Hello,

We supply physics equipment to secondary schools and want a working desk model of a brushless electric motor, with three coils switched by magnetic sensors and a small propeller as its load. Teachers now explain this with slides, because every real motor is closed. Students should be able to follow the coils, sensors, rotor and circuit from the front, the sides and the back.

We expect to sell 1,000 a year. Each must fit a storage compartment of 175 x 140 x 170 mm, ready to run but without its lead. It should weigh under 700 g, since ten travel in one crate.

Schools already have our 12 V DC leads, rated 1 A, with a 5.5 x 2.1 mm plug, centre positive. The propeller should reach at least 2,000 rpm, so that the breeze can be felt. The model runs for an hour at a time in a dry classroom, supervised, with students of 14 and over. Somebody will stop the propeller and leave the power on, and nothing may overheat when they do.

It will be picked up by the motor and knocked about. Please allow 20 N in any direction on the motor's frame, and 20 N sideways on the propeller's hub. A school technician should be able to change a failed coil with hand tools and a soldering iron.

We'd like to pay about 80 euros each. The maker is a small sign and display workshop. It can pay for one moulding tool at most, and two people do all the assembly and wiring by hand.

Regards,
Purchasing, school science range

---

**What the compartment and the lead allow**

The propeller sets the height of this model. A 6 inch one sweeps 152 mm, more than the compartment's 140 mm width. A 3 inch one reaches only 38 mm from the axis, while the coils will reach about 45 mm, so no part of it would reach past them. I take a stock 4.5 x 4 inch propeller, 114 mm across, with its shaft 93 mm above the bench. The blades then sweep from 36 to 150 mm high.

The lead sets the coils. With three coils and a four-pole rotor, each coil conducting for half a cycle, one or two are on at any time. Two coils must therefore draw less than 1 A. I wind 1,300 turns of 0.265 mm wire at a mean diameter of 20.5 mm, which is 84 m and 26 ohms. Two coils draw at most 2 x 12/26 = 0.92 A, before any loss in the transistors. Wire of 0.3 mm in the same space would come to about 16 ohms and 1.5 A.

The running loads are small. Even at 2,700 rpm the air leaves no faster than the pitch speed, 45 x 0.1 = 4.5 m/s, so thrust is at most 0.5 x 1.2 x 0.0102 x 4.5² = 0.12 N. The 20 N knocks size the frame and the shaft.

**A frame to see through**

The frame has to be clear, and the price and the single tool rule out moulding it. Glass is clear too, but a base of this size weighs 254 g in 8 mm glass against 121 g in acrylic, which would take the model from 681 g to about 814 g. Laser-cut acrylic suits a sign workshop and needs no tool. I use two main thicknesses, 8 mm for the frame and 4 mm for the plates that locate things. Extruded sheet varies by 5%, so slots are 8.6 and 4.4 mm wide, to take the thickest sheet.

The coils stand in a Y round the rotor, between two bearing plates 33 mm apart. That spacing comes from the 32 mm bobbin. I could stand this head on two uprights, one at each end, but the rear one would block the wires to the board and trap the head. One upright with two gussets does the job. Above the gussets its leg is 32 x 8 mm. A 20 N push at the far top of the head acts about 88 mm from there, giving 1,760 Nmm / 341 mm³ = 5 MPa, and I allow acrylic 10. At the top of the propeller's guard it acts about 115 mm away and gives 7 MPa.

Three hexagon brass spacers hold the bearing plates apart. Plain screw holes would let the bearings sit out of line, so each spacer has a 3.95 mm spigot at both ends, in reamed 4 mm holes. M2.5 screws come through the upright at the front and through an 8 mm rear plate at the back. At 0.06 Nm each clamps with about 120 N. A 20 N load at the rear plate, 49 mm from the upright, adds 980/(1.5 x 23) = 28 N to the worst screw, so the joint stays closed.

**Rotor**

A solid two-pole magnet, 28 mm across and 12 mm long, would weigh 55 g. Four stock blocks of 12 x 10 x 3 mm weigh 11 g together and cost far less. They are glued into notches in an acrylic hub, north and south outward in turn. A stainless 304 band of 28 mm goes over them, so a magnet whose glue fails stays in.

The rotor runs in two F623 flanged bearings on a 3 mm shaft. Its end float must not depend on sheet, so the hub is cut from 12 mm and faced to 11. The float is 33 - 2 x 1 (flanges) - 11 - 2 x 9.9 (brass sleeves) = 0.2 mm.

A 20 N knock at the front of the propeller's hub acts 32.5 mm from the bearing and puts about 250 MPa in the shaft. Soft 304 yields at about 210 MPa and would stay bent, so the shaft is 420, hardened to 50 HRC and ground. A bought collet adapter joins it to the propeller's 5 mm bore. The propeller turns anticlockwise seen from the nose, so its drag tightens the nut.

**A guard round the blades**

Students reach for the propeller, and supervision alone won't keep their fingers out of it. Two plates of 3 mm acrylic, 130 mm across, stand in front of the blades and behind them, 20 mm apart on four nylon posts. Their slots are 4 mm wide, too narrow for a fingertip, and open nearly half of what the blades sweep outside the head. A strip of 0.5 mm clear PETG closes the rim. It is lapped into a hoop and glued to the rear plate, and the front plate slides into it. With 4 mm plates the guard would weigh 103 g and take the model past 700 g. With 3 mm it weighs 81 g.

The rear plate stands on three 6 mm standoffs screwed into the upright. A 20 N pull at the rim puts 1,300/(1.5 x 20) + 20/3 = 50 N on the worst of them, about 1 MPa in its thread. The plate's ribs between the slots, down to 2.3 mm wide, are still to be worked out for that pull. The nose stands 3 mm out of the front plate, so the rotor can still be turned and stopped by hand.

**Coils that come out again**

Gluing the coils in would be quickest, but a technician has to change them. Each coil gets a cage: an acrylic seat with tabs in both bearing plates, four bought M2 posts 17 mm long, and a screwed cap. The steel core passes through the bobbin, and its shoulder rests on the seat, because the magnets pull it inward. The pole ends 1.0 mm from the band. A soft O-ring, squeezed from 1.5 to 1.2 mm under the cap, holds the coil without loading the acrylic hard. A peg on the bobbin stops it turning and tearing its wires.

The one moulding tool goes to the bobbin. It's needed 3,000 times a year, must fit this core and this cage, and has thin flanges that would be slow to turn. It's nylon, with two slides forming the winding space.

**Switching, and a stopped propeller**

Each Hall sensor sits midway between two coils, 1.5 mm from the band, since the steel pole is in the way directly under a coil. A small cut holder, cemented to a coil seat, sets its place. I choose a Hall latch that shuts its output off when the rotor is held. A plain latch would leave a coil on for as long as the propeller was stopped.

Each latch drives a TIP127 transistor on its own heat sink. The driver board, 44 x 104 mm, stands on six 6 mm standoffs behind the head, where the circuit can be seen. Under the base there are only the 13 mm of the feet, and the heat sinks are 22 mm high. Each channel is to have a trimmer to even out the coil currents. The trimmers, the coils' diodes and the power socket aren't in the model yet.

**Making and assembling**

All the acrylic is laser cut, with accurate or threaded holes finished in jigs or on the lathe. Spacers and sleeves are turned from brass bar. Cores are turned from free-cutting steel and zinc plated. The band is sawn from tube. Propeller, adapter, bearings, magnets, posts, feet, the guard's strip and electronic parts are bought.

Feet and standoffs go on the base first. The head is built on the upright laid flat: front bearing plate, spacers, rotor, three empty cages, rear bearing plate, rear plate. Only then do the coils go in from outside, so no steel core comes near the magnets until both bearings hold the rotor. With the coils in, the seats are cemented to the front bearing plate only, so the back can still be opened. The gussets are screwed to the upright and the whole is cemented into the base. Board and wiring follow, then the guard's rear plate with its posts and strip, the propeller, and the guard's front plate.

**Check against the brief**

- Compartment: met with the guard on, 155.5 x 131 x 159 mm.
- Mass: not shown yet. The parts drawn weigh 681 g with the guard. Acrylic at its thickest adds 15 g, which makes 696 g and leaves 4 g for the socket, trimmers, diodes and glue. If these weigh more, the acrylic must be lightened. The first models are to be weighed.
- Lead: met for the coils, 0.92 A at most. The latches and the transistors' base currents must fit in the other 0.08 A and are still to be added up.
- 2,000 rpm: to be tested with the guard on. Without it I estimate about 2,300 with the trimmers full up. The diode across each coil brakes a little in the off half, which costs some speed.
- One hour's running: to be tested. At 6 W for the whole motor, a coil carries about 0.33 A when on and gives off at least 0.5 x 0.33² x 26 = 1.4 W, so its temperature must be worked out first.
- Stopped propeller: to be tested on the first boards.
- 20 N on the frame: met by calculation at the leg and frame screws; the cemented joints and the guard are to be tested.
- 20 N on the propeller's hub: met by calculation for the shaft; the collet's grip is to be tested.
- Visibility: met from the sides and the back. The frame and the guard are clear and the circuit lies open. From the front, the coils are seen through two plates with 72 slots each; if a first model shows that this hides them, the slots must be rearranged.
- Coil change: met, but unevenly. The upper two need only their caps off and two wires unsoldered. For the lowest, the guard, the propeller and its adapter come off first, then the head comes off the upright.
- 80 euros: not costed. Untooled sheet parts, stock magnets and the bought propeller and adapter serve it; hand wiring and the guard work against it.

Three weak spots remain. The guard holds back some of the air, so the speed and the breeze must be tested with it on before release. The heat sinks are live with their transistors, at 12 V or less, and a dropped tool could short them, so each transistor still needs an insulating pad and bush. And the pole gap follows the seat's thickness, from 0.8 to 1.2 mm, so the three seats of one motor should come from one sheet.

design.py (build123d, millimetres) builds the pieces and their assembly, and ends with product, the parts list, where each made piece names the folder of its shop programs. Its other words: bodies: what moves as one, the first standing still; joins: how the copies of a body hold; joints: a tree, each at 0 in the pose drawn; holds_by: the pair that keeps a setting, or hand, or load; cables: drawn only; order: each copy with the way it comes from, and how far; show: about six seconds of the product at work; yearly: how many are made in a year; spec: the ratings, loads, sizes and flows of such a product; tolerances: datums, sizes and fits that matter, by piece.

FILE: design.py
"""Three-coil Hall-switched motor model: acrylic frame, magnet rotor, propeller and driver board."""
from math import atan, cos, pi, radians, sin

from build123d import *


# Extruded acrylic sheet (ISO 7823-2, thickness within 5%) and screw holes
thick, thin, slot_play = 8, 4, 0.4
thick_slot, thin_slot = thick + 0.6, thin + 0.4  # they take the thickest sheet
clear_m2, clear_m25, clear_m3 = 2.4, 2.9, 3.4
washer_t = 0.5

# Base and feet
base_x, base_l, base_w, ear_d = 24, 116, 105, 20
foot_h, foot_sole_d = 13, 15.5
foot_floor, foot_recess_d = 4, 10
deck_z = foot_h + thick

# Head
axis_z, span = 93, 33
plate_r, lobe_r, spacer_r, spacer_af = 24, 3.5, 23, 6
bearing_d, bearing_l, bearing_rim_d, bearing_rim_t = 10, 4, 11.5, 1  # F623 ball bearing, its flange on the plate's inner face
bearing_play, shaft_hole = 0.03, 8
spigot_hole, spigot_play, spigot_l, spigot_chamfer, spacer_thread = 4, 0.05, 3.5, 0.3, 7  # spigots line up the bearings
upright_x = -span / 2 - thin - thick
leg_w, leg_z, skirt_w, skirt_z = 32, 44, 60, 36
upright_tab, upright_tab_pitch = 10, 44
gusset_y, gusset_l, gusset_h, gusset_tip = 11, 43, 28, 4
gusset_tab, gusset_tab_at, toe_h, gusset_screw_z = 14, 23.5, 6, 10
gusset_thread = 10

# Coils; radii run from the shaft's axis
seat_r, cage_w, cage_corner, post_pitch, post_af, post_l = 17, 33, 3, 27, 4, 17
seat_tab, seat_tab_l, seat_lead_in, seat_play = 12, 3.6, 1, 0.2
o_ring_cord, o_ring_gap = 1.5, 1.2  # the cap seats on the posts, and clamps the coil through a soft, clear O-ring
bobbin_l, flange_d, flange_t, winding_d = post_l - o_ring_gap, 32, 1, 30
barrel_d, bobbin_draft = 11, 0.1
peg_d, peg_l, peg_r = 3.6, 1.2, 10  # it keeps the coil from turning and tearing its tails
lead_hole_d, lead_hole_r, notch_w, notch_r, lead_angle = 1.5, 9, 1.2, 12, 60
core_d, core_l, core_play, core_chamfer = 8, 20, 0.1, 0.3
pole_d, pole_l = 6, 6  # the shoulder takes the magnets' pull
coil_r = seat_r + thin
ridges, ridge_h = 15, 0.1  # the outer layer's turns, several to a ridge
wire_d, turns, coil_ohms = 0.265, 1300, 26  # wound to attract the pole that switches it on
post_thread = 5

# Rotor
shaft_d, shaft_l, shaft_x, shaft_chamfer = 3, 72, -49, 0.3
shaft_play, flat_l, flat_depth = 0.01, 6, 0.3  # it slides through its bearings
band_d, band_wall, band_play = 28, 0.5, 0.4
hub_d, hub_sheet, hub_t = band_d - 2 * band_wall - band_play, 12, 11  # faced to length
hub_bore, hub_screw_angle = 3.03, 45
magnet_l, magnet_w, magnet_t, magnet_r = 12, 10, 3, 9.1  # four poles, north and south outward in turn
end_float, sleeve_d, sleeve_bore, sleeve_chamfer = 0.2, 5, 3.1, 0.2  # the sleeves meet the inner rings only
sleeve_l = (span - 2 * bearing_rim_t - hub_t - end_float) / 2

# Model propeller 4.5 x 4 inch and its collet adapter for a 3 mm shaft, with an M5 x 0.5 stud
adapter_x, stud_d, stud_bore, stud_chamfer = -40, 5, 5.1, 0.4
ring_d, ring_flange, ring_barrel_d, ring_l = 9.5, 2, 8, 6.5
serrations, serration_w = 24, 0.4  # the ring's face bites the propeller's hub
collet_l, collet_d, cone_l, collet_thread, stud_pitch = 17.5, 6.6, 5, 7, 0.5
collet_bore, collet_depth, slit_w, slit_l = 3, 10, 0.6, 9.5  # it slides on, and the nut closes its jaws
nose_l, nose_tip_d, nose_groove_z, tommy_d, tommy_z, tommy_angle = 11.5, 3.6, 2.2, 2, 8.5, 25
nose_thread = 6.8
prop_hub_d, prop_hub_l, blades, prop_pitch, root_angle, blade_edge, prop_pose = 10, 5.5, 6, 100, 38, 0.5, 5
blade_rows = [  # radius, chord, thickness, height of the chord's middle
    (4, 5, 1.8, 2.8), (12, 6.5, 1.6, 2.5), (24, 9.5, 1.4, 1.9), (36, 10, 1.2, 1.3),
    (47, 7.5, 1, 0.7), (53, 4.5, 0.8, 0.4), (57, 1.5, 0.6, 0.2)]

# Hall sensors; places run from the axis of the frame spacer beside them, outward and up
spacer_at = Vector(spacer_r).rotate(Axis.Z, -30)
sensor_x = 4.5
sensor_gap = 1.5  # to the rotor
sensor_w, sensor_h, sensor_t = 5.2, 3.6, 1.6  # SIP-4
chip_at = Rot(0, 0, -30) * Pos(band_d / 2 + sensor_gap + sensor_t / 2 - spacer_r, 0)
lead_d, lead_pitch, lead_rise = 1.2, 1.4, 3.3
holder_r, holder_foot, holder_wall = 3.8, 6, 2  # clear of the spacer, however that is turned
shrink_w, shrink_t, shrink_l, shrink_top = 7, 3.2, 12.5, 1.4
shrink_x = holder_r + shrink_t / 2

# Driver board; places on it run from its middle
board_x, board_l, board_w, board_t, board_corner, board_hole = 52, 44, 104, 1.6, 3, 3.2
standoff_h, standoff_af, standoff_pitch = 6, 4.7, (36, 47.5)
board_z = deck_z + standoff_h
channels = [(-4, -38 + 36 * k) for k in range(3)]  # middle of each heat sink's mounting face
sink_w, sink_h, sink_wing, sink_spine, fin_l, fin_t, fins = 20, 22, 2.5, 4, 6.5, 1, 6
sink_pin, sink_pin_pitch, sink_hole = 1.4, 12, 1.7  # two solder pins
tab_w, tab_t, tab_hole_z, leg_pitch, leg_y, leg_hole = 10, 1.3, 16, 2.54, -3.15, 1.1  # TO-220
switch_at, switch_h, switch_pins, switch_hole, rocker_tilt = (15, -18), 12, 5, 1.5, 12  # 15 x 10 rocker switch
jack_at, trimmer_at = (8.5, -38.5), (-7.8, -9.5)  # pin 1 of the 5.5 x 2.1 socket; of a trimmer, from its channel
pad_x, pad_ys, pad_pitch = -19.5, (-39, -20, 14), 3.6
sensor_nets, coil_nets = ("+12V", "HALL", "GND"), ("GND", "COIL")  # a channel's wire pads in turn; the first three as the chip's legs lie

# Guard: a plate behind the propeller and one in front, joined by posts, with a clear strip round their rims
guard_r, guard_t, guard_hole, guard_fix_r = 65, 3, 12, 20
guard_slots, guard_slot_w = ((28, 33.5, 15), (44, 51, 14)), 4  # number, radius of the middle, length; too narrow for a fingertip
guard_post_r, guard_post_l, guard_wall, guard_play = 61.5, 20, 0.5, 0.2
guard_back = upright_x - standoff_h - guard_t  # front faces of the two plates
guard_front = guard_back - guard_post_l - guard_t

ON_FLOOR = (Align.CENTER, Align.CENTER, Align.MIN)
HANGING = (Align.CENTER, Align.CENTER, Align.MAX)


def make_base():
    with BuildPart() as base:
        with BuildSketch() as plan:
            Rectangle(base_l, base_w)
            with GridLocations(base_l, base_w, 2, 2):
                Circle(ear_d / 2)
            fillet([v for v in plan.vertices() if abs(v.X) < base_l / 2 - 1 or abs(v.Y) < base_w / 2 - 1], 4)
            with Locations((upright_x + thick / 2 - base_x, 0)), GridLocations(0, upright_tab_pitch, 1, 2):
                Rectangle(thick_slot, upright_tab + slot_play, mode=Mode.SUBTRACT)
            with Locations((upright_x + thick + gusset_tab_at - base_x, 0)), GridLocations(0, 2 * gusset_y, 1, 2):
                Rectangle(gusset_tab + slot_play, thick_slot, mode=Mode.SUBTRACT)
        extrude(amount=thick)
        with GridLocations(base_l, base_w, 2, 2):
            Hole(clear_m3 / 2)
        with Locations((board_x - base_x, 0)), GridLocations(*standoff_pitch, 2, 3):
            Hole(3 / 2)  # M3
    return base.part


def head_outline():
    """A disc with a lobe for each frame screw."""
    with BuildSketch() as outline:
        Circle(plate_r)
        with PolarLocations(spacer_r, 3, 90):
            Circle(lobe_r)
        fillet([v for v in outline.vertices() if abs(Vector(v).length - plate_r) < 0.01 and abs(v.Y) > 1], 4)
    return outline.sketch


def make_rear_plate():
    with BuildPart() as plate:
        with BuildSketch():
            add(head_outline())
            Circle(shaft_hole / 2, mode=Mode.SUBTRACT)
        extrude(amount=thick)
        with PolarLocations(spacer_r, 3, 90):
            Hole(clear_m25 / 2)
    return plate.part


def make_bearing_plate():
    with BuildPart() as plate:
        with BuildSketch():
            add(head_outline())
            with PolarLocations(seat_r + thin_slot / 2, 3, 30):
                Rectangle(thin_slot, seat_tab + seat_play, mode=Mode.SUBTRACT)
        extrude(amount=thin)
        Hole((bearing_d + bearing_play) / 2)
        with PolarLocations(spacer_r, 3, 90):
            Hole(spigot_hole / 2)
    return plate.part


def make_upright():
    deck, skirt, leg = (z - axis_z for z in (deck_z, skirt_z, leg_z))
    with BuildPart() as upright:
        with BuildSketch() as face:
            Polygon((0, 0), (0, deck), (skirt_w / 2, deck), (skirt_w / 2, skirt), (leg_w / 2, leg), (leg_w / 2, 0), align=None)
            fillet(face.vertices().filter_by_position(Axis.Y, skirt, leg), 4)
            mirror(about=Plane.YZ)
            add(head_outline())
            with Locations((0, deck - thick / 2)), GridLocations(upright_tab_pitch, 0, 2, 1):
                Rectangle(upright_tab, thick)
            with Locations((0, deck)), GridLocations(2 * gusset_y, 0, 2, 1):
                Rectangle(thick_slot, 2 * toe_h + slot_play, mode=Mode.SUBTRACT)
            Circle(shaft_hole / 2, mode=Mode.SUBTRACT)
        extrude(amount=thick)
        with PolarLocations(spacer_r, 3, 90):
            Hole(clear_m25 / 2)
        with Locations((0, deck + gusset_screw_z)), GridLocations(2 * gusset_y, 0, 2, 1):
            Hole(clear_m3 / 2)
        with PolarLocations(guard_fix_r, 3, 30):
            Hole(3 / 2)  # M3, for the guard's standoffs
    return upright.part


def tapped_hole(plane, d, pitch, depth):
    """A blind thread under a plane, with its tap drill two pitches deeper."""
    with BuildPart() as hole:
        with Locations(plane):
            Cylinder(d / 2, depth, align=HANGING)
            Cylinder((d - pitch) / 2, depth + 2 * pitch, align=HANGING)
    return hole.part


def make_gusset():
    with BuildPart() as gusset:
        with BuildSketch() as side:
            Polygon((-thick, 0), (gusset_l, 0), (gusset_l, gusset_tip), (0, gusset_h), (0, toe_h), (-thick, toe_h), align=None)
            fillet(side.vertices().filter_by_position(Axis.Y, toe_h + 1, gusset_h), 1)
            with Locations((gusset_tab_at, -thick / 2)):
                Rectangle(gusset_tab, thick)
        extrude(amount=thick)
        add(tapped_hole(Plane((0, gusset_screw_z, thick / 2), z_dir=(-1, 0, 0)), 3, 0.5, gusset_thread), mode=Mode.SUBTRACT)
    return gusset.part


def make_frame_spacer():
    with BuildPart() as spacer:
        Cylinder((spigot_hole - spigot_play) / 2, span + 2 * spigot_l)
        chamfer(spacer.edges().filter_by(GeomType.CIRCLE), spigot_chamfer)
        with BuildSketch():
            RegularPolygon(spacer_af / 2, 6, major_radius=False)
        extrude(amount=span / 2, both=True)
        for end in (Plane.XY, Plane.YX):
            add(tapped_hole(end.offset(span / 2 + spigot_l), 2.5, 0.45, spacer_thread), mode=Mode.SUBTRACT)
    return spacer.part


def make_coil_seat():
    with BuildPart() as seat:
        with BuildSketch() as plan:
            Rectangle(span + 2 * seat_tab_l, seat_tab)
            chamfer(plan.vertices(), seat_lead_in)
            RectangleRounded(span - seat_play, cage_w, cage_corner)
            Circle((pole_d + slot_play) / 2, mode=Mode.SUBTRACT)
            with PolarLocations(peg_r, 2, 90):
                Circle((peg_d + slot_play) / 2, mode=Mode.SUBTRACT)
        extrude(amount=thin)
        with GridLocations(post_pitch, post_pitch, 2, 2):
            Hole(clear_m2 / 2)
    return seat.part


def make_coil_cap():
    with BuildPart() as cap:
        with BuildSketch():
            RectangleRounded(cage_w, cage_w, cage_corner)
            Circle((core_d + slot_play) / 2, mode=Mode.SUBTRACT)
        extrude(amount=thin)
        with GridLocations(post_pitch, post_pitch, 2, 2):
            Hole(clear_m2 / 2)
    return cap.part


def make_bobbin():
    bore, barrel, rim, root = (core_d + core_play) / 2, barrel_d / 2, flange_d / 2, flange_t + bobbin_draft
    with BuildPart() as bobbin:
        with BuildSketch(Plane.XZ):
            Polygon((bore + bobbin_draft, 0), (rim, 0), (rim, flange_t), (barrel, root), (barrel, bobbin_l - root),
                    (rim, bobbin_l - flange_t), (rim, bobbin_l), (bore + bobbin_draft, bobbin_l), (bore, bobbin_l / 2), align=None)
        revolve(axis=Axis.Z)
        with BuildSketch():  # a hole and a notch anchor the wire for winding
            with Locations((0, lead_hole_r)):
                Circle(lead_hole_d / 2)
            with Locations((0, -rim)):
                SlotOverall(2 * (rim - notch_r), notch_w, rotation=90)
        extrude(amount=bobbin_l, mode=Mode.SUBTRACT)
        with PolarLocations(peg_r, 1, 180 - lead_angle):
            Cone(peg_d / 2 - bobbin_draft, peg_d / 2, peg_l, align=HANGING)
    return bobbin.part


def make_winding():
    root = flange_t + bobbin_draft
    valleys = [(winding_d / 2 - ridge_h, root + k * (bobbin_l - 2 * root) / ridges) for k in range(ridges + 1)]
    with BuildPart() as winding:
        with BuildSketch(Plane.XZ):
            with BuildLine():
                for start, end in zip(valleys, valleys[1:]):
                    SagittaArc(start, end, -ridge_h)
                Polyline(valleys[-1], (barrel_d / 2, bobbin_l - root), (barrel_d / 2, root), valleys[0])
            make_face()
        revolve(axis=Axis.Z)
    return winding.part


def make_core():
    with BuildPart() as core:
        Cylinder(core_d / 2, core_l, align=ON_FLOOR)
        Cylinder(pole_d / 2, pole_l, align=HANGING)
        rims = core.edges().filter_by(GeomType.CIRCLE).sort_by(Axis.Z)
        chamfer([rims[0], rims[-1]], core_chamfer)
    return core.part


def make_shaft():
    with BuildPart() as shaft:
        Cylinder((shaft_d - shaft_play) / 2, shaft_l, align=ON_FLOOR)
        chamfer(shaft.edges().filter_by(GeomType.CIRCLE), shaft_chamfer)
        with Locations((shaft_d - flat_depth, 0, -shaft_x)):
            Box(shaft_d, shaft_d, flat_l, mode=Mode.SUBTRACT)
    return shaft.part


def make_rotor_hub():
    with BuildPart() as hub:
        with BuildSketch():
            Circle(hub_d / 2)
            with PolarLocations(magnet_r + magnet_t, 4, hub_screw_angle):
                Rectangle(2 * magnet_t, magnet_w + slot_play, mode=Mode.SUBTRACT)
        extrude(amount=hub_t)
        Hole(hub_bore / 2)
        add(tapped_hole(Plane((hub_d / 2, 0, hub_t / 2), z_dir=(1, 0, 0)), 3, 0.5, hub_d / 2 - 1), mode=Mode.SUBTRACT)
    return hub.part


def make_tube(outside, bore, length):
    with BuildPart() as tube:
        Cylinder(outside / 2, length, align=ON_FLOOR)
        Hole(bore / 2)
    return tube.part


def make_rotor_band():
    return make_tube(band_d, band_d - 2 * band_wall, magnet_l)


def make_shaft_sleeve():
    with BuildPart() as sleeve:
        Cylinder(sleeve_d / 2, sleeve_l, align=ON_FLOOR)
        chamfer(sleeve.edges().filter_by(GeomType.CIRCLE), sleeve_chamfer)
        Hole(sleeve_bore / 2)
    return sleeve.part


def make_sensor_holder():
    """Its step sits on a coil seat's edge, and its ledge sets the chip's gap and angle; the leads are glued to its outer side."""
    edge, face = cage_w / 2 - spacer_at.X, -seat_r - spacer_at.Y
    ledge = [(chip_at * Pos(x, y)).position for x, y in (
        (sensor_t / 2 + holder_wall, sensor_h / 2), (sensor_t / 2, sensor_h / 2), (sensor_t / 2, -sensor_h / 2),
        (-sensor_t / 2, -sensor_h / 2), (-sensor_t / 2, -sensor_h / 2 - holder_wall))]
    with BuildPart() as holder:
        with BuildSketch():
            Polygon(*ledge, (edge - holder_foot, face), (edge, face), (edge, face - thin), (holder_r, face - thin),
                    (holder_r, -holder_r / 2), (0, 0), align=None)
            Circle(holder_r, mode=Mode.SUBTRACT)
        extrude(amount=thin)
    return holder.part


def make_guard_plate():
    with BuildPart() as plate:
        with BuildSketch():
            Circle(guard_r)
            Circle(guard_hole / 2, mode=Mode.SUBTRACT)
            for count, radius, length in guard_slots:
                with PolarLocations(radius, count):
                    SlotOverall(length, guard_slot_w, mode=Mode.SUBTRACT)
        extrude(amount=guard_t)
        with PolarLocations(guard_fix_r, 3, 30):
            Hole(clear_m3 / 2)
        with PolarLocations(guard_post_r, 4, 45):
            Hole(clear_m2 / 2)
    return plate.part


def make_board():
    with BuildPart() as board:
        with BuildSketch():
            RectangleRounded(board_l, board_w, board_corner)
        extrude(amount=board_t)
        with GridLocations(*standoff_pitch, 2, 3):
            Hole(board_hole / 2)
        with Locations(*channels):
            with Locations((0, sink_spine / 2)), GridLocations(sink_pin_pitch, 0, 2, 1):
                Hole(sink_hole / 2)
            with Locations((0, leg_y)), GridLocations(leg_pitch, 0, 3, 1):
                Hole(leg_hole / 2)
        with Locations(switch_at), GridLocations(0, switch_pins, 1, 2):
            Hole(switch_hole / 2)
    return board.part


# Bought parts

def make_foot():
    with BuildPart() as foot:
        Cone(foot_sole_d / 2, ear_d / 2, foot_h, align=ON_FLOOR)
        fillet(foot.edges().sort_by(Axis.Z)[0], 1)
        Cone(foot_recess_d / 2 + 0.2, foot_recess_d / 2, foot_h - foot_floor, align=ON_FLOOR, mode=Mode.SUBTRACT)
        Hole(clear_m3 / 2)
    return foot.part


def make_coil_post(length=post_l):
    with BuildPart() as post:
        with BuildSketch():
            RegularPolygon(post_af / 2, 6, major_radius=False)
        extrude(amount=length)
        for end in (Plane.YX, Plane.XY.offset(length)):
            add(tapped_hole(end, 2, 0.4, post_thread), mode=Mode.SUBTRACT)
    return post.part


def make_guard_wall():
    bore = 2 * guard_r + guard_play
    return make_tube(bore + 2 * guard_wall, bore, guard_post_l + 2 * guard_t)


def make_collet():
    with BuildPart() as collet:
        Cylinder(stud_d / 2, collet_l, align=ON_FLOOR)
        chamfer(collet.edges().sort_by(Axis.Z)[-1], stud_chamfer)
        Cone(collet_d / 2, stud_d / 2, cone_l, align=ON_FLOOR)
        Cylinder(collet_bore / 2, collet_depth, align=ON_FLOOR, mode=Mode.SUBTRACT)
        Box(2 * collet_d, slit_w, slit_l, align=ON_FLOOR, mode=Mode.SUBTRACT)
    return collet.part


def make_drive_ring():
    with BuildPart() as ring:
        Cylinder(ring_barrel_d / 2, ring_l, align=ON_FLOOR)
        with Locations((0, 0, ring_l)):
            Cylinder(ring_d / 2, ring_flange, align=HANGING)
        Hole(stud_bore / 2)
        Cone(collet_d / 2, stud_d / 2, cone_l, align=ON_FLOOR, mode=Mode.SUBTRACT)
        with Locations((0, 0, ring_l)), PolarLocations(ring_d / 2, serrations):
            Box(ring_d - stud_d + 1, serration_w, serration_w, rotation=(45, 0, 0), mode=Mode.SUBTRACT)
    return ring.part


def make_nose_nut():
    shoulder = (nose_tip_d / 2, nose_l - 0.8)
    with BuildPart() as nut:
        with BuildSketch(Plane.XZ):
            with BuildLine():
                TangentArc((ring_d / 2, 0), shoulder, tangent=(0, 1))
                TangentArc((0, nose_l), shoulder, tangent=(1, 0))
                Polyline((0, nose_l), (0, 0), (ring_d / 2, 0))
            make_face()
            with Locations((ring_d / 2, nose_groove_z)):
                Rectangle(0.8, 0.3, mode=Mode.SUBTRACT)
        revolve(axis=Axis.Z)
        add(tapped_hole(Plane.YX, stud_d, stud_pitch, nose_thread), mode=Mode.SUBTRACT)
        with Locations(Plane.YZ.shift_origin((0, 0, tommy_z))):
            Hole(tommy_d / 2)
    return nut.part


def chord_ends(radius, chord, height):
    """Leading and trailing edge of a blade's section, across and along the axis."""
    angle = min(atan(prop_pitch / (2 * pi * radius)), radians(root_angle))
    half = Vector(cos(angle), -sin(angle)) * chord / 2
    return Vector(0, height) + half, Vector(0, height) - half


def make_propeller():
    """It blows forward and turns anticlockwise as seen from the nose, so that its drag tightens the nut."""
    land = Vector(0, blade_edge / 2)
    with BuildPart() as blade:
        for radius, chord, depth, height in blade_rows:
            lead, trail = chord_ends(radius, chord, height)
            with BuildSketch(Plane.YZ.offset(radius)):
                with BuildLine():
                    ThreePointArc(lead - land, (0, height - depth + land.Y), trail - land)
                    Polyline(trail - land, trail + land, lead + land, lead - land)
                make_face()
        loft()
    with BuildPart() as propeller:
        Cylinder(prop_hub_d / 2, prop_hub_l, align=ON_FLOOR)
        with PolarLocations(0, blades):
            add(blade.part)
        Hole(stud_bore / 2)
    return propeller.part


def make_heat_sink():
    with BuildPart() as sink:
        with BuildSketch():
            Rectangle(sink_w, sink_spine, align=(Align.CENTER, Align.MIN))
            with GridLocations((sink_w - fin_t) / (fins - 1), 0, fins, 1):
                RectangleRounded(fin_t, sink_spine + fin_l, 0.4, align=(Align.CENTER, Align.MIN))
            with GridLocations(sink_w - fin_t, 0, 2, 1):
                RectangleRounded(fin_t, 2 * sink_wing, 0.4)
        extrude(amount=sink_h)
        add(tapped_hole(Plane.XZ.shift_origin((0, 0, tab_hole_z)), 3, 0.5, sink_spine + 1), mode=Mode.SUBTRACT)
        with Locations((0, sink_spine / 2)), GridLocations(sink_pin_pitch, 0, 2, 1):
            Cylinder(sink_pin / 2, board_t + 1.5, align=HANGING)
    return sink.part


def make_pan_screw(d, length, head_d, head_h):
    with BuildPart() as screw:
        Cylinder(head_d / 2, head_h, align=ON_FLOOR)
        fillet(screw.edges().sort_by(Axis.Z)[-1], 0.6 * head_h)
        Cylinder(d / 2, length, align=HANGING)
        with Locations((0, 0, head_h)), PolarLocations(0, 2, angular_range=180):
            Box(d, d / 4, head_h, mode=Mode.SUBTRACT)
    return screw.part


def make_button_screw(d, length, head_d, head_h, key):
    with BuildPart() as screw:
        Cylinder(head_d / 2, head_h, align=ON_FLOOR)
        fillet(screw.edges().sort_by(Axis.Z)[-1], 0.85 * head_h)
        Cylinder(d / 2, length, align=HANGING)
        with BuildSketch(Plane.XY.offset(head_h)):
            RegularPolygon(key / 2, 6, major_radius=False)
        extrude(amount=-0.7 * head_h, mode=Mode.SUBTRACT)
    return screw.part


def make_set_screw(d, length, key):
    with BuildPart() as screw:
        Cylinder(d / 2, length, align=HANGING)
        chamfer(screw.edges().sort_by(Axis.Z)[0], 0.35)
        with BuildSketch():
            RegularPolygon(key / 2, 6, major_radius=False)
        extrude(amount=-min(2, 0.4 * length), mode=Mode.SUBTRACT)
    return screw.part


def make_lock_nut(d, af, flats_h, height):
    with BuildPart() as nut:
        with BuildSketch():
            RegularPolygon(af / 2, 6, major_radius=False)
        extrude(amount=flats_h)
        Cylinder(0.45 * af, height, align=ON_FLOOR)
        Hole(d / 2)
    return nut.part


def make_standoff():
    with BuildPart() as standoff:
        with BuildSketch():
            RegularPolygon(standoff_af / 2, 6, major_radius=False, rotation=30)
        extrude(amount=standoff_h)
        Cylinder(3 / 2, 6, align=HANGING)
        with Locations((0, 0, standoff_h)):
            Hole(3 / 2, 4.5)
    return standoff.part

def make_magnet():
    with BuildPart() as magnet:
        Box(magnet_t, magnet_w, magnet_l, align=(Align.MIN, Align.CENTER, Align.CENTER))
    return magnet.part


def make_outer_ring():
    with BuildPart() as ring:
        Cylinder(bearing_d / 2, bearing_l, align=ON_FLOOR)
        Cylinder(bearing_rim_d / 2, bearing_rim_t, align=ON_FLOOR)
        Hole(5.7 / 2)
    return ring.part


def make_o_ring():
    with BuildPart() as ring:
        Torus((core_d + o_ring_cord) / 2, o_ring_cord / 2)
    return ring.part


def make_hall_sensor():
    """The chip faces the rotor; each leg is cut to 6, lap-soldered to its lead and sleeved, and the leads run over the spacer."""
    with BuildPart() as sensor:
        with BuildSketch():
            with BuildLine():
                FilletPolyline(chip_at.position, (chip_at * Pos(0, lead_rise)).position, (shrink_x, lead_rise),
                               (shrink_x, shrink_top - shrink_l), radius=1)
            trace(line_width=lead_d)  # three leads side by side
        extrude(amount=1.5 * lead_pitch, both=True)
        with Locations(chip_at):
            Box(sensor_t, sensor_h, sensor_w)
    return sensor.part


def make_sensor_sleeve():
    with BuildPart() as sleeve:
        with BuildSketch(Plane.ZX.offset(shrink_top)), Locations((0, shrink_x)):
            RectangleRounded(shrink_w, shrink_t, 1)
            Rectangle(3 * lead_pitch, lead_d, mode=Mode.SUBTRACT)
        extrude(amount=-shrink_l)
    return sleeve.part


def make_transistor_tab():
    with BuildPart() as tab:
        with BuildSketch(Plane.XZ) as face:
            with Locations((0, tab_hole_z + 3)):
                Rectangle(tab_w, 15.5, align=(Align.CENTER, Align.MAX))
            chamfer(face.vertices().group_by(Axis.Y)[-1], 1)
            with Locations((0, tab_hole_z)):
                Circle(3.6 / 2, mode=Mode.SUBTRACT)
        extrude(amount=tab_t)
    return tab.part


def make_transistor():
    with BuildPart() as body:
        with Locations((0, -tab_t, tab_hole_z - 3.5)):
            Box(tab_w, 3.1, 9, align=(Align.CENTER, Align.MAX, Align.MAX))
        with Locations((0, leg_y, -board_t - 1)), GridLocations(leg_pitch, 0, 3, 1):
            Box(0.8, 0.5, 8, align=ON_FLOOR)
    return body.part

def make_switch():
    with BuildPart() as switch:
        Box(8.5, 13.5, switch_h, align=ON_FLOOR)
        with Locations((0, 0, switch_h)):
            Box(10, 15, 1.5, align=HANGING)
            Box(7, 11, 5, align=HANGING, mode=Mode.SUBTRACT)
        with Locations(Plane.YZ.shift_origin((0, 0, switch_h - 1.5))):
            Hole(0.8)
        with GridLocations(0, switch_pins, 1, 2):
            Box(1.2, 0.5, board_t + 1, align=HANGING)
    return switch.part


def make_rocker():
    with BuildPart() as rocker:
        with BuildSketch(Plane.YZ):
            with BuildLine():
                Polyline((-4.6, 3.6), (-5, -1.5), (5, -1.5), (4.6, 3.6))
                SagittaArc((-4.6, 3.6), (4.6, 3.6), -0.8)
            make_face()
        extrude(amount=3.3, both=True)
        Cylinder(0.7, 8.5, rotation=(0, 90, 0))
    return rocker.part


# Places
AXIS = Pos(0, 0, axis_z)
HEAD = Plane((0, 0, axis_z), x_dir=(0, 1, 0), z_dir=(1, 0, 0)).location
NOSE = Plane((adapter_x, 0, axis_z), x_dir=(0, -1, 0), z_dir=(-1, 0, 0)).location
COILS = [AXIS * Rot(angle, 0, 0) for angle in (60, 180, -60)]  # each follows the sensor of its number by 60 degrees
WINDINGS = [coil * Pos(0, 0, coil_r) * Rot(0, 0, angle) for coil, angle in zip(COILS, (-60, 10, 60))]  # the tails leave along x
SPACERS = [HEAD * place for place in PolarLocations(spacer_r, 3, 90)]
FEET = [Pos(base_x, 0, 0) * place for place in GridLocations(base_l, base_w, 2, 2)]
POSTS = [coil * place for coil in COILS for place in GridLocations(post_pitch, post_pitch, 2, 2)]
STANDOFFS = [Pos(board_x, 0, deck_z) * place for place in GridLocations(*standoff_pitch, 2, 3)]
BOARD = Pos(board_x, 0, board_z + board_t)
SINKS = [BOARD * Pos(x, y, 0) for x, y in channels]
SWITCH = BOARD * Pos(*switch_at, 0)
ROCKER = SWITCH * Pos(0, 0, switch_h - 1.5)
FAR_SENSOR = HEAD * Pos(spacer_at.X, spacer_at.Y, sensor_x)
SENSORS = [Rot(0, 0, 180) * FAR_SENSOR, FAR_SENSOR, AXIS * Rot(120, 0, 0) * AXIS.inverse() * FAR_SENSOR]
FLIP = Rot(180, 0, 0)
ENDS = [HEAD * FLIP, HEAD]  # looking to the front and to the rear
GUARD_STANDOFFS = [HEAD * place * Pos(0, 0, upright_x) * FLIP for place in PolarLocations(guard_fix_r, 3, 30)]
GUARD_POSTS = [HEAD * place for place in PolarLocations(guard_post_r, 4, 45)]

if __name__ == "__main__":
    foot, gusset, bearing_plate, spacer = make_foot(), make_gusset(), make_bearing_plate(), make_frame_spacer()
    seat, post, cap, bobbin, winding, core = make_coil_seat(), make_coil_post(), make_coil_cap(), make_bobbin(), make_winding(), make_core()
    o_ring, magnet, sleeve = make_o_ring(), make_magnet(), make_shaft_sleeve()
    holder, sensor, shrink = make_sensor_holder(), make_hall_sensor(), make_sensor_sleeve()
    sink, tab, transistor, standoff = make_heat_sink(), make_transistor_tab(), make_transistor(), make_standoff()
    outer_ring, inner_ring = make_outer_ring(), make_tube(5.2, shaft_d, bearing_l)
    washer, nut = make_tube(7, 3.2, washer_t), make_lock_nut(3, 5.5, 2.4, 4)
    guard_plate, guard_post = make_guard_plate(), make_coil_post(guard_post_l)
    m3x18, m3x16, m3x6, m3x5 = (make_pan_screw(3, length, 5.6, 2.4) for length in (18, 16, 6, 5))
    m2x8, m2x6 = (make_pan_screw(2, length, 4, 1.6) for length in (8, 6))
    m25x14 = make_button_screw(2.5, 14, 4.7, 1.4, 1.5)
    assembly = Compound(children=[
        Pos(base_x, 0, foot_h) * make_base(),  # Base-1
        *[place * foot for place in FEET],  # Foot
        *[place * Pos(0, 0, z) * washer for z in (deck_z, foot_h - foot_floor - washer_t) for place in FEET],  # Washer
        *[place * Pos(0, 0, deck_z + washer_t) * m3x18 for place in FEET],  # Foot screw
        *[place * Pos(0, 0, foot_h - foot_floor - washer_t) * FLIP * nut for place in FEET],  # Foot nut
        HEAD * Pos(0, 0, upright_x) * make_upright(),  # Upright-1
        *[Pos(upright_x + thick, y + thick / 2, deck_z) * Rot(90, 0, 0) * gusset for y in (-gusset_y, gusset_y)],  # Gusset
        *[Pos(upright_x, y, deck_z + gusset_screw_z) * Rot(0, -90, 0) * m3x16 for y in (-gusset_y, gusset_y)],  # Gusset screw
        *[HEAD * Pos(0, 0, z) * bearing_plate for z in (-span / 2 - thin, span / 2)],  # Bearing plate
        *[end * Pos(0, 0, span / 2 - bearing_rim_t) * outer_ring for end in ENDS],  # Bearing outer ring
        *[end * Pos(0, 0, span / 2 - bearing_rim_t) * inner_ring for end in ENDS],  # Bearing inner ring
        HEAD * Pos(0, 0, span / 2 + thin) * make_rear_plate(),  # Rear plate-1
        *[place * spacer for place in SPACERS],  # Frame spacer
        *[place * end * Pos(0, 0, -upright_x) * m25x14 for end in (FLIP, Pos()) for place in SPACERS],  # Frame screw
        *[place * Pos(0, 0, seat_r) * seat for place in COILS],  # Coil seat
        *[place * Pos(0, 0, coil_r) * post for place in POSTS],  # Coil post
        *[place * Pos(0, 0, coil_r) * core for place in COILS],  # Core
        *[place * Pos(0, 0, coil_r) * Rot(0, 0, lead_angle - 90) * bobbin for place in COILS],  # Bobbin
        *[place * winding for place in WINDINGS],  # Winding
        *[place * Pos(0, 0, coil_r + bobbin_l + o_ring_gap / 2) * o_ring for place in COILS],  # O-ring
        *[place * Pos(0, 0, coil_r + post_l) * cap for place in COILS],  # Coil cap
        *[place * end * m2x8 for end in (Pos(0, 0, seat_r) * FLIP, Pos(0, 0, coil_r + post_l + thin)) for place in POSTS],  # Coil screw
        HEAD * Pos(0, 0, shaft_x) * make_shaft(),  # Shaft-1
        HEAD * Pos(0, 0, -hub_t / 2) * make_rotor_hub(),  # Rotor hub-1
        *[HEAD * place * magnet for place in PolarLocations(magnet_r, 4, hub_screw_angle)],  # Magnet
        HEAD * Pos(shaft_d / 2 - flat_depth + 8, 0, 0) * Rot(0, 90, 0) * make_set_screw(3, 8, 1.5),  # Set screw-1
        HEAD * Pos(0, 0, -magnet_l / 2) * make_rotor_band(),  # Rotor band-1
        *[end * Pos(0, 0, hub_t / 2) * sleeve for end in ENDS],  # Shaft sleeve
        NOSE * make_collet(),  # Collet-1
        NOSE * make_drive_ring(),  # Drive ring-1
        NOSE * Pos(0, 0, ring_l) * Rot(0, 0, -prop_pose) * make_propeller(),  # Propeller-1
        NOSE * Pos(0, 0, ring_l + prop_hub_l) * Rot(0, 0, -tommy_angle) * make_nose_nut(),  # Nose nut-1
        *[HEAD * Pos(0, 0, x) * guard_plate for x in (guard_back, guard_front)],  # Guard plate
        *[place * Pos(0, 0, guard_back - guard_post_l) * guard_post for place in GUARD_POSTS],  # Guard post
        HEAD * Pos(0, 0, guard_front) * make_guard_wall(),  # Guard wall-1
        *[place * Pos(0, 0, standoff_h + guard_t) * m3x6 for place in GUARD_STANDOFFS],  # Guard screw
        *[place * end * m2x6 for end in (Pos(0, 0, guard_back + guard_t), Pos(0, 0, guard_front) * FLIP) for place in GUARD_POSTS],  # Guard post screw
        *[place * Pos(0, 0, -thin / 2) * holder for place in SENSORS],  # Sensor holder
        *[place * sensor for place in SENSORS],  # Hall sensor
        *[place * shrink for place in SENSORS],  # Sensor sleeve
        *[place * standoff for place in STANDOFFS + GUARD_STANDOFFS],  # Standoff
        Pos(board_x, 0, board_z) * make_board(),  # Board-1
        *[place * Pos(0, 0, standoff_h + board_t) * m3x5 for place in STANDOFFS],  # Board screw
        *[place * sink for place in SINKS],  # Heat sink
        *[place * tab for place in SINKS],  # Transistor tab
        *[place * transistor for place in SINKS],  # Transistor
        *[place * Pos(0, -tab_t, tab_hole_z) * Rot(90, 0, 0) * m3x5 for place in SINKS],  # Transistor screw
        SWITCH * make_switch(),  # Switch-1
        ROCKER * Rot(rocker_tilt, 0, 0) * make_rocker(),  # Rocker-1
    ])


def copies(name, count, first=1):
    return [f"{name}-{n}" for n in range(first, first + count)]


def made(name, material, finish):
    return {name: {"folder": name.lower().replace(" ", "_"), "material": material, "finish": finish}}


def thread(male, d, pitch, start, end):
    return {"male": male, "d": d, "pitch": pitch, "from": [0, 0, start], "to": [0, 0, end]}


def close_length(radius, start, end):
    return {"general": "ISO 2768-mK", "datums": [[0, radius, start]], "features": [{"at": [0, radius, z], "place": 0.025} for z in (start, end)]}


def put(names, way, travel):
    return {"put": names if isinstance(names, list) else [names], "from": list(way), "travel": travel}


UP, DOWN, FRONT, REAR, NEAR = (0, 0, 1), (0, 0, -1), (-1, 0, 0), (1, 0, 0), (0, -1, 0)
SENSOR_SEATS = {1: 2, 2: 2, 3: 3}  # the coil seat that carries each sensor


def bearing_steps(n, inside):
    return {"group": f"bearing {n}", "steps": [
        {"put": [f"Bearing plate-{n}"]}, put([f"Bearing outer ring-{n}", f"Bearing inner ring-{n}"], inside, 8)]}


def sensor_steps(n):
    up = SENSORS[n - 1].y_axis.direction
    return [{"group": f"leads {n}", "steps": [{"put": [f"Hall sensor-{n}"]}, put(f"Sensor sleeve-{n}", -up, 15)]},
            put(f"Sensor holder-{n}", up, 10), put(f"@leads {n}", up, 25)]


def cage_steps(n):
    out = COILS[n - 1].z_axis.direction
    return {"group": f"cage {n}", "steps": [
        {"put": [f"Coil seat-{n}"]},
        put(copies("Coil post", 4, 4 * n - 3), out, 10),
        put(copies("Coil screw", 4, 4 * n - 3), -out, 12),
        *[step for sensor, seat in SENSOR_SEATS.items() if seat == n for step in sensor_steps(sensor)]]}


def coil_steps(n):
    """A coil goes in from outside, once the head is shut, and comes out the same way."""
    out = COILS[n - 1].z_axis.direction
    return [{"group": f"coil {n}", "steps": [{"put": [f"Core-{n}"]}, put(f"Bobbin-{n}", out, 25), {"put": [f"Winding-{n}"], "in_place": "wound"}]},
            put(f"@coil {n}", out, 30), put(f"O-ring-{n}", out, 10), put(f"Coil cap-{n}", out, 10), put(copies("Coil screw", 4, 4 * n + 9), out, 12)]


def sink_steps(n):
    return {"group": f"sink {n}", "steps": [
        {"put": [f"Heat sink-{n}"]}, put([f"Transistor-{n}", f"Transistor tab-{n}"], NEAR, 10), put(f"Transistor screw-{n}", NEAR, 10)]}


def wire(d, finish, start, way, bends, channel, pad):
    """A lead that leaves start along way, runs through its bends and drops into a pad of the board."""
    end = (BOARD * Pos(pad_x, pad_ys[channel] + pad * pad_pitch)).position
    points = [Vector(p) for p in (start.position, *bends, end)]
    ways = [way, *((after - before).normalized() for before, after in zip(points, points[2:])), DOWN]
    return {"d": d, "finish": finish, "through": [["frame", list(p), list(w)] for p, w in zip(points, ways)]}


LEAD_ROUTES = [  # three leads from each sensor
    [[(7, -27, 60), (4, -30, 42), (13, -34, 33), (23, -37, 30.5), (30, -39, 33)],
     [(2, -24, 60), (-1, -24, 44), (8, -28, 37.5), (22, -32, 37.5), (30, -35, 35)],
     [(-1, -26, 58), (-3, -27, 45), (3, -28, 32), (20, -29, 35.5), (29, -31, 34)]],
    [[(2, 24, 54), (12, 20, 43), (27, 10, 49), (32, 0, 47), (32, -16, 38)],
     [(6, 26, 56), (16, 22, 46), (26, 14, 51), (29, 4, 44), (30, -12, 36)],
     [(9, 24, 58), (18, 22, 50), (30, 14, 53), (34, 6, 49), (34, -8, 38)]],
    [[(4 + 2 * k, 13 - k, 125.5), (18, 20 - 1.5 * k, 120), (18, 32 - 1.5 * k, 98), (17, 30 - 1.5 * k, 62), (18, 26 - 1.5 * k, 38), (28, 22 - 3 * k, 34)]
     for k in (2, 1, 0)]]
TAIL_ROUTES = [  # two tails from each coil
    [(8, -28, 88), (10, -24, 72), (12, -19, 49), (17, -20, 36), (28, -24, 33)],
    [(18, -4, 57), (20, -4, 45), (27, -7, 35)],
    [(9, 28, 88), (14, 23, 70), (20, 21, 45), (29, 24, 34)]]
leads = [wire(lead_d, "black plastic", place * Pos(shrink_x, shrink_top - shrink_l, (k - 1) * lead_pitch), -place.y_axis.direction, LEAD_ROUTES[n][k], n, k)
         for n, place in enumerate(SENSORS) for k in range(len(sensor_nets))]
tails = [tail for n, (place, bends) in enumerate(zip(WINDINGS, TAIL_ROUTES)) for tail in (  # from the first turn up the flange, and from the last turn
    wire(wire_d, "copper", place * Pos(barrel_d / 2, 0, 2), place.x_axis.direction, [(place * Pos(winding_d / 2, 0, 2)).position, *bends], n, 3),
    wire(wire_d, "copper", place * Pos(winding_d / 2, 0, 3), DOWN, [(x + 1, y, z) for x, y, z in bends], n, 4))]

DARLINGTON = "PNP Darlington transistor TIP127, TO-220, 100 V"
BEARING = "flanged ball bearing F623ZZ, 3 x 10 x 4"
ADAPTER = "of a stock propeller adapter, 3 mm shaft to M5"
ROCKER_SWITCH = "mini rocker switch 15 x 10, on-off, 3 A, with solder pins"

product = {
    "name": "Three-coil Hall-switched motor model",
    "yearly": 1000,
    "pieces": {
        **made("Base", "acrylic", "clear"),
        **made("Upright", "acrylic", "clear"),
        **made("Gusset", "acrylic", "clear"),
        **made("Bearing plate", "acrylic", "clear"),
        **made("Rear plate", "acrylic", "clear"),
        **made("Coil seat", "acrylic", "clear"),
        **made("Coil cap", "acrylic", "clear"),
        **made("Rotor hub", "acrylic", "clear"),
        **made("Sensor holder", "acrylic", "clear"),
        **made("Guard plate", "acrylic", "clear"),
        **made("Frame spacer", "brass C360", "brass"),
        **made("Shaft sleeve", "brass C360", "brass"),
        **made("Core", "free-cutting steel 11SMnPb30", "zinc steel"),
        **made("Bobbin", "PA6", "#ece9dc plastic"),
        **made("Shaft", "stainless steel 420", "stainless steel"),
        **made("Rotor band", "stainless steel 304", "stainless steel"),
        **made("Board", "FR4", "black"),
        "Winding": {"bought": f"enamelled copper wire {wire_d} mm, {turns} turns, {coil_ohms} ohms, 12 V", "material": "copper", "grams": 41,
                    "finish": "#8a3324 paint"},  # the wire's own enamel
        "Magnet": {"bought": "neodymium block magnet N35, 12 x 10 x 3", "finish": "nickel", "grams": 2.7},
        "Bearing outer ring": {"bought": BEARING, "material": "bearing steel 100Cr6", "finish": "steel"},
        "Bearing inner ring": {"bought": BEARING, "material": "bearing steel 100Cr6", "finish": "steel"},
        "Propeller": {"bought": "model propeller 4.5 x 4 inch, six blades, pusher, 5 mm bore", "material": "PA6-GF30", "finish": "black plastic"},
        "Collet": {"bought": f"collet {ADAPTER}", "material": "aluminium 6061-T6", "finish": "aluminium",
                   "threads": [thread(True, stud_d, stud_pitch, collet_l - collet_thread, collet_l)]},
        "Drive ring": {"bought": f"knurled drive ring {ADAPTER}", "material": "aluminium 6061-T6", "finish": "aluminium"},
        "Nose nut": {"bought": f"bullet nose {ADAPTER}", "material": "aluminium 6061-T6", "finish": "aluminium",
                     "threads": [thread(False, stud_d, stud_pitch, 0, nose_thread)]},
        # Its open output is off while the rotor is held or a lead is broken, so no coil stays on; the second output's leg is cut off
        "Hall sensor": {"bought": "Hall latch with locked-rotor shutdown AH2984, SIP-4, 2.5 to 15 V, on soldered leads", "finish": "black plastic", "grams": 0.3},
        "Sensor sleeve": {"bought": "adhesive-lined heat-shrink tube 6 mm", "finish": "#dcc984 plastic", "grams": 0.2},
        "Heat sink": {"bought": "TO-220 heat sink 20 x 13 x 22, black anodised aluminium, two tinned solder pins", "finish": "black", "grams": 7,
                      "threads": [{"male": False, "d": 3, "pitch": 0.5, "from": [0, 0, tab_hole_z], "to": [0, sink_spine, tab_hole_z]}]},
        "Transistor": {"bought": DARLINGTON, "finish": "black plastic", "grams": 0.6},
        "Transistor tab": {"bought": DARLINGTON, "material": "copper", "finish": "tin", "grams": 1.4},
        "Switch": {"bought": ROCKER_SWITCH, "finish": "black plastic", "grams": 1.5},
        "Rocker": {"bought": ROCKER_SWITCH, "finish": "black plastic", "grams": 0.4},
        "Foot": {"bought": "tapered rubber equipment foot 20 x 13, recessed for M3", "material": "rubber NBR", "finish": "black rubber"},
        "O-ring": {"bought": f"ORING {core_d}x{o_ring_cord}", "material": "silicone", "finish": "clear"},
        "Coil post": {"bought": "hexagon standoff M2 x 17, female-female", "material": "brass C360", "finish": "brass",
                      "threads": [thread(False, 2, 0.4, 0, post_thread), thread(False, 2, 0.4, post_l, post_l - post_thread)]},
        "Standoff": {"bought": "hexagon standoff M3 x 6, male-female", "material": "brass C360", "finish": "brass",
                     "threads": [thread(True, 3, 0.5, 0, -6), thread(False, 3, 0.5, standoff_h, standoff_h - 4.5)]},
        "Guard post": {"bought": "nylon hexagon standoff M2 x 20, female-female", "material": "PA6", "finish": "#ece9dc plastic",
                       "threads": [thread(False, 2, 0.4, 0, post_thread), thread(False, 2, 0.4, guard_post_l, guard_post_l - post_thread)]},
        "Guard wall": {"bought": "clear PETG strip 26 x 0.5, 420 long", "finish": "clear", "grams": 7},  # lapped and glued into a hoop
        "Washer": {"bought": "ISO7089 M3"},
        "Foot nut": {"bought": "ISO10511 M3"},
        "Foot screw": {"bought": "ISO7045 M3x18"},
        "Gusset screw": {"bought": "ISO7045 M3x16"},
        "Board screw": {"bought": "ISO7045 M3x5"},
        "Frame screw": {"bought": "ISO7380 M2.5x14", "finish": "zinc steel"},  # free-running; 0.06 Nm gives 120 N, and 11 MPa on the acrylic
        "Transistor screw": {"bought": "ISO7045 M3x5"},
        "Guard screw": {"bought": "ISO7045 M3x6"},
        "Guard post screw": {"bought": "ISO7045 M2x6"},
        "Coil screw": {"bought": "ISO7045 M2x8"},  # free-running; 0.035 Nm gives 90 N, and 11 MPa on the acrylic
        "Set screw": {"bought": "ISO4026 M3x8"},
    },
    "bodies": {
        "frame": ["Base-1"],
        "rotor": ["Shaft-1", "Rotor hub-1", "Set screw-1", "Rotor band-1", "Collet-1", "Drive ring-1", "Propeller-1", "Nose nut-1",
                  *copies("Magnet", 4), *copies("Shaft sleeve", 2), *copies("Bearing inner ring", 2)],
        "rocker": ["Rocker-1"],
    },
    "joins": [  # acrylic is bonded with a solvent-free adhesive, which fills the slots and doesn't craze the cut edges
        *[[piece, "Base-1", "glue"] for piece in ("Upright-1", "Gusset-1", "Gusset-2")],
        *[[piece, "Bearing plate-1", "glue"] for piece in copies("Coil seat", 3)],  # last of all, when both plates hold them and the magnets draw them in
        *[[f"Bearing outer ring-{n}", f"Bearing plate-{n}", "glue"] for n in (1, 2)],
        *[[piece, "Rotor hub-1", "glue"] for piece in ("Shaft-1", "Rotor band-1", *copies("Magnet", 4))],
        *[[piece, "Shaft-1", "glue"] for piece in copies("Shaft sleeve", 2)],  # butted against the hub's faces
        ["Collet-1", "Shaft-1", "clamp"],  # the nose nut draws the jaws into the drive ring's cone
        *[[f"Core-{n}", f"Bobbin-{n}", "glue"] for n in (1, 2, 3)],
        *[[f"Winding-{n}", f"Bobbin-{n}", "linked"] for n in (1, 2, 3)],
        *[[f"Sensor holder-{n}", f"Coil seat-{seat}", "glue"] for n, seat in SENSOR_SEATS.items()],
        *[[f"{piece}-{n}", f"Sensor holder-{n}", "glue"] for piece in ("Hall sensor", "Sensor sleeve") for n in (1, 2, 3)],
        *[[f"Sensor sleeve-{n}", f"Hall sensor-{n}", "glue"] for n in (1, 2, 3)],
        ["Guard wall-1", "Guard plate-1", "glue"],  # to the rear plate only, so the front one comes off
        *[[piece, "Board-1", "solder"] for piece in ("Switch-1", *copies("Transistor", 3), *copies("Heat sink", 3))],
    ],
    "joints": [
        {"name": "rotor", "type": "hinge", "on": "frame", "moves": "rotor", "at": [0, 0, axis_z], "axis": [-1, 0, 0]},
        {"name": "switch", "type": "hinge", "on": "frame", "moves": "rocker", "at": list(ROCKER.position), "axis": [-1, 0, 0],
         "range": [0, 2 * rocker_tilt], "holds_by": ["Rocker-1", "Switch-1"]},
    ],
    "cables": leads + tails,

    "order": [
        {"put": ["Base-1"]},
        put(copies("Foot", 4), DOWN, 10),
        put(copies("Washer", 4), UP, 10),
        put(copies("Foot screw", 4), UP, 20),
        put(copies("Washer", 4, 5), DOWN, 15),
        put(copies("Foot nut", 4), DOWN, 15),
        put(copies("Standoff", 6), UP, 10),
        {"group": "head", "steps": [  # built with the upright flat on the bench's edge, and shut before any core is near the magnets
            {"put": ["Upright-1"]},
            bearing_steps(1, REAR),
            put("@bearing 1", REAR, 10),
            put(copies("Frame spacer", 3), REAR, 10),
            put(copies("Frame screw", 3), FRONT, 20),
            {"group": "rotor", "steps": [
                {"put": ["Rotor hub-1"]}, put(copies("Magnet", 4), REAR, 15), put("Shaft-1", FRONT, 35), put("Set screw-1", (0, 1, 0), 15),
                put("Rotor band-1", REAR, 35), put("Shaft sleeve-1", FRONT, 50), put("Shaft sleeve-2", REAR, 25)]},
            put("@rotor", REAR, 70),
            *[step for n in (1, 2, 3) for step in (cage_steps(n), put(f"@cage {n}", REAR, 50))],
            bearing_steps(2, FRONT),
            put("@bearing 2", REAR, 10),
            put("Rear plate-1", REAR, 10),
            put(copies("Frame screw", 3, 4), REAR, 20),
            *[step for n in (1, 2, 3) for step in coil_steps(n)],
            put(copies("Gusset", 2), REAR, 15),
            put(copies("Gusset screw", 2), FRONT, 20)]},
        put("@head", UP, 15),
        {"group": "driver", "steps": [
            {"put": ["Board-1"]}, put(["Switch-1", "Rocker-1"], UP, 10),
            *[step for n in (1, 2, 3) for step in (sink_steps(n), put(f"@sink {n}", UP, 30))]]},
        put("@driver", UP, 10),
        put(copies("Board screw", 6), UP, 30),
        put(copies("Standoff", 3, 7), FRONT, 10),
        {"group": "guard", "steps": [
            {"put": ["Guard plate-1"]}, put(copies("Guard post", 4), FRONT, 10), put(copies("Guard post screw", 4), REAR, 10),
            put("Guard wall-1", FRONT, 30)]},
        put("@guard", FRONT, 30),
        put(copies("Guard screw", 3), FRONT, 20),
        put("Collet-1", FRONT, 15),
        put("Drive ring-1", FRONT, 20),
        put("Propeller-1", FRONT, 15),
        put("Nose nut-1", FRONT, 10),
        put("Guard plate-2", FRONT, 15),
        put(copies("Guard post screw", 4, 5), FRONT, 10),
    ],
    "show": [
        {"move": {"switch": 2 * rocker_tilt}, "seconds": 0.6},
        {"move": {"rotor": 2520}, "seconds": 5, "steady": True},
        {"move": {"switch": 0}, "seconds": 0.6},
    ],
    "tolerances": {
        "Bearing plate": {"general": "ISO 2768-mK", "datums": [[0, 10, 0], [0, 0, thin / 2]], "features": [
            {"at": [round(place.position.X, 2), round(place.position.Y, 2), thin / 2], "size": "H7", "position": 0.05}
            for place in PolarLocations(spacer_r, 3, 90)]},
        # The turned lengths that make up the shaft's end float
        "Frame spacer": close_length((spacer_af + spigot_hole) / 4, -span / 2, span / 2),
        "Rotor hub": close_length(hub_d / 4, 0, hub_t),
        "Shaft sleeve": close_length((sleeve_d + sleeve_bore) / 4, 0, sleeve_l)},
    "spec": {"size": [155, 131, 159], "grams": 681, "volts": 12, "watts": 6, "rpm": 2700},
}
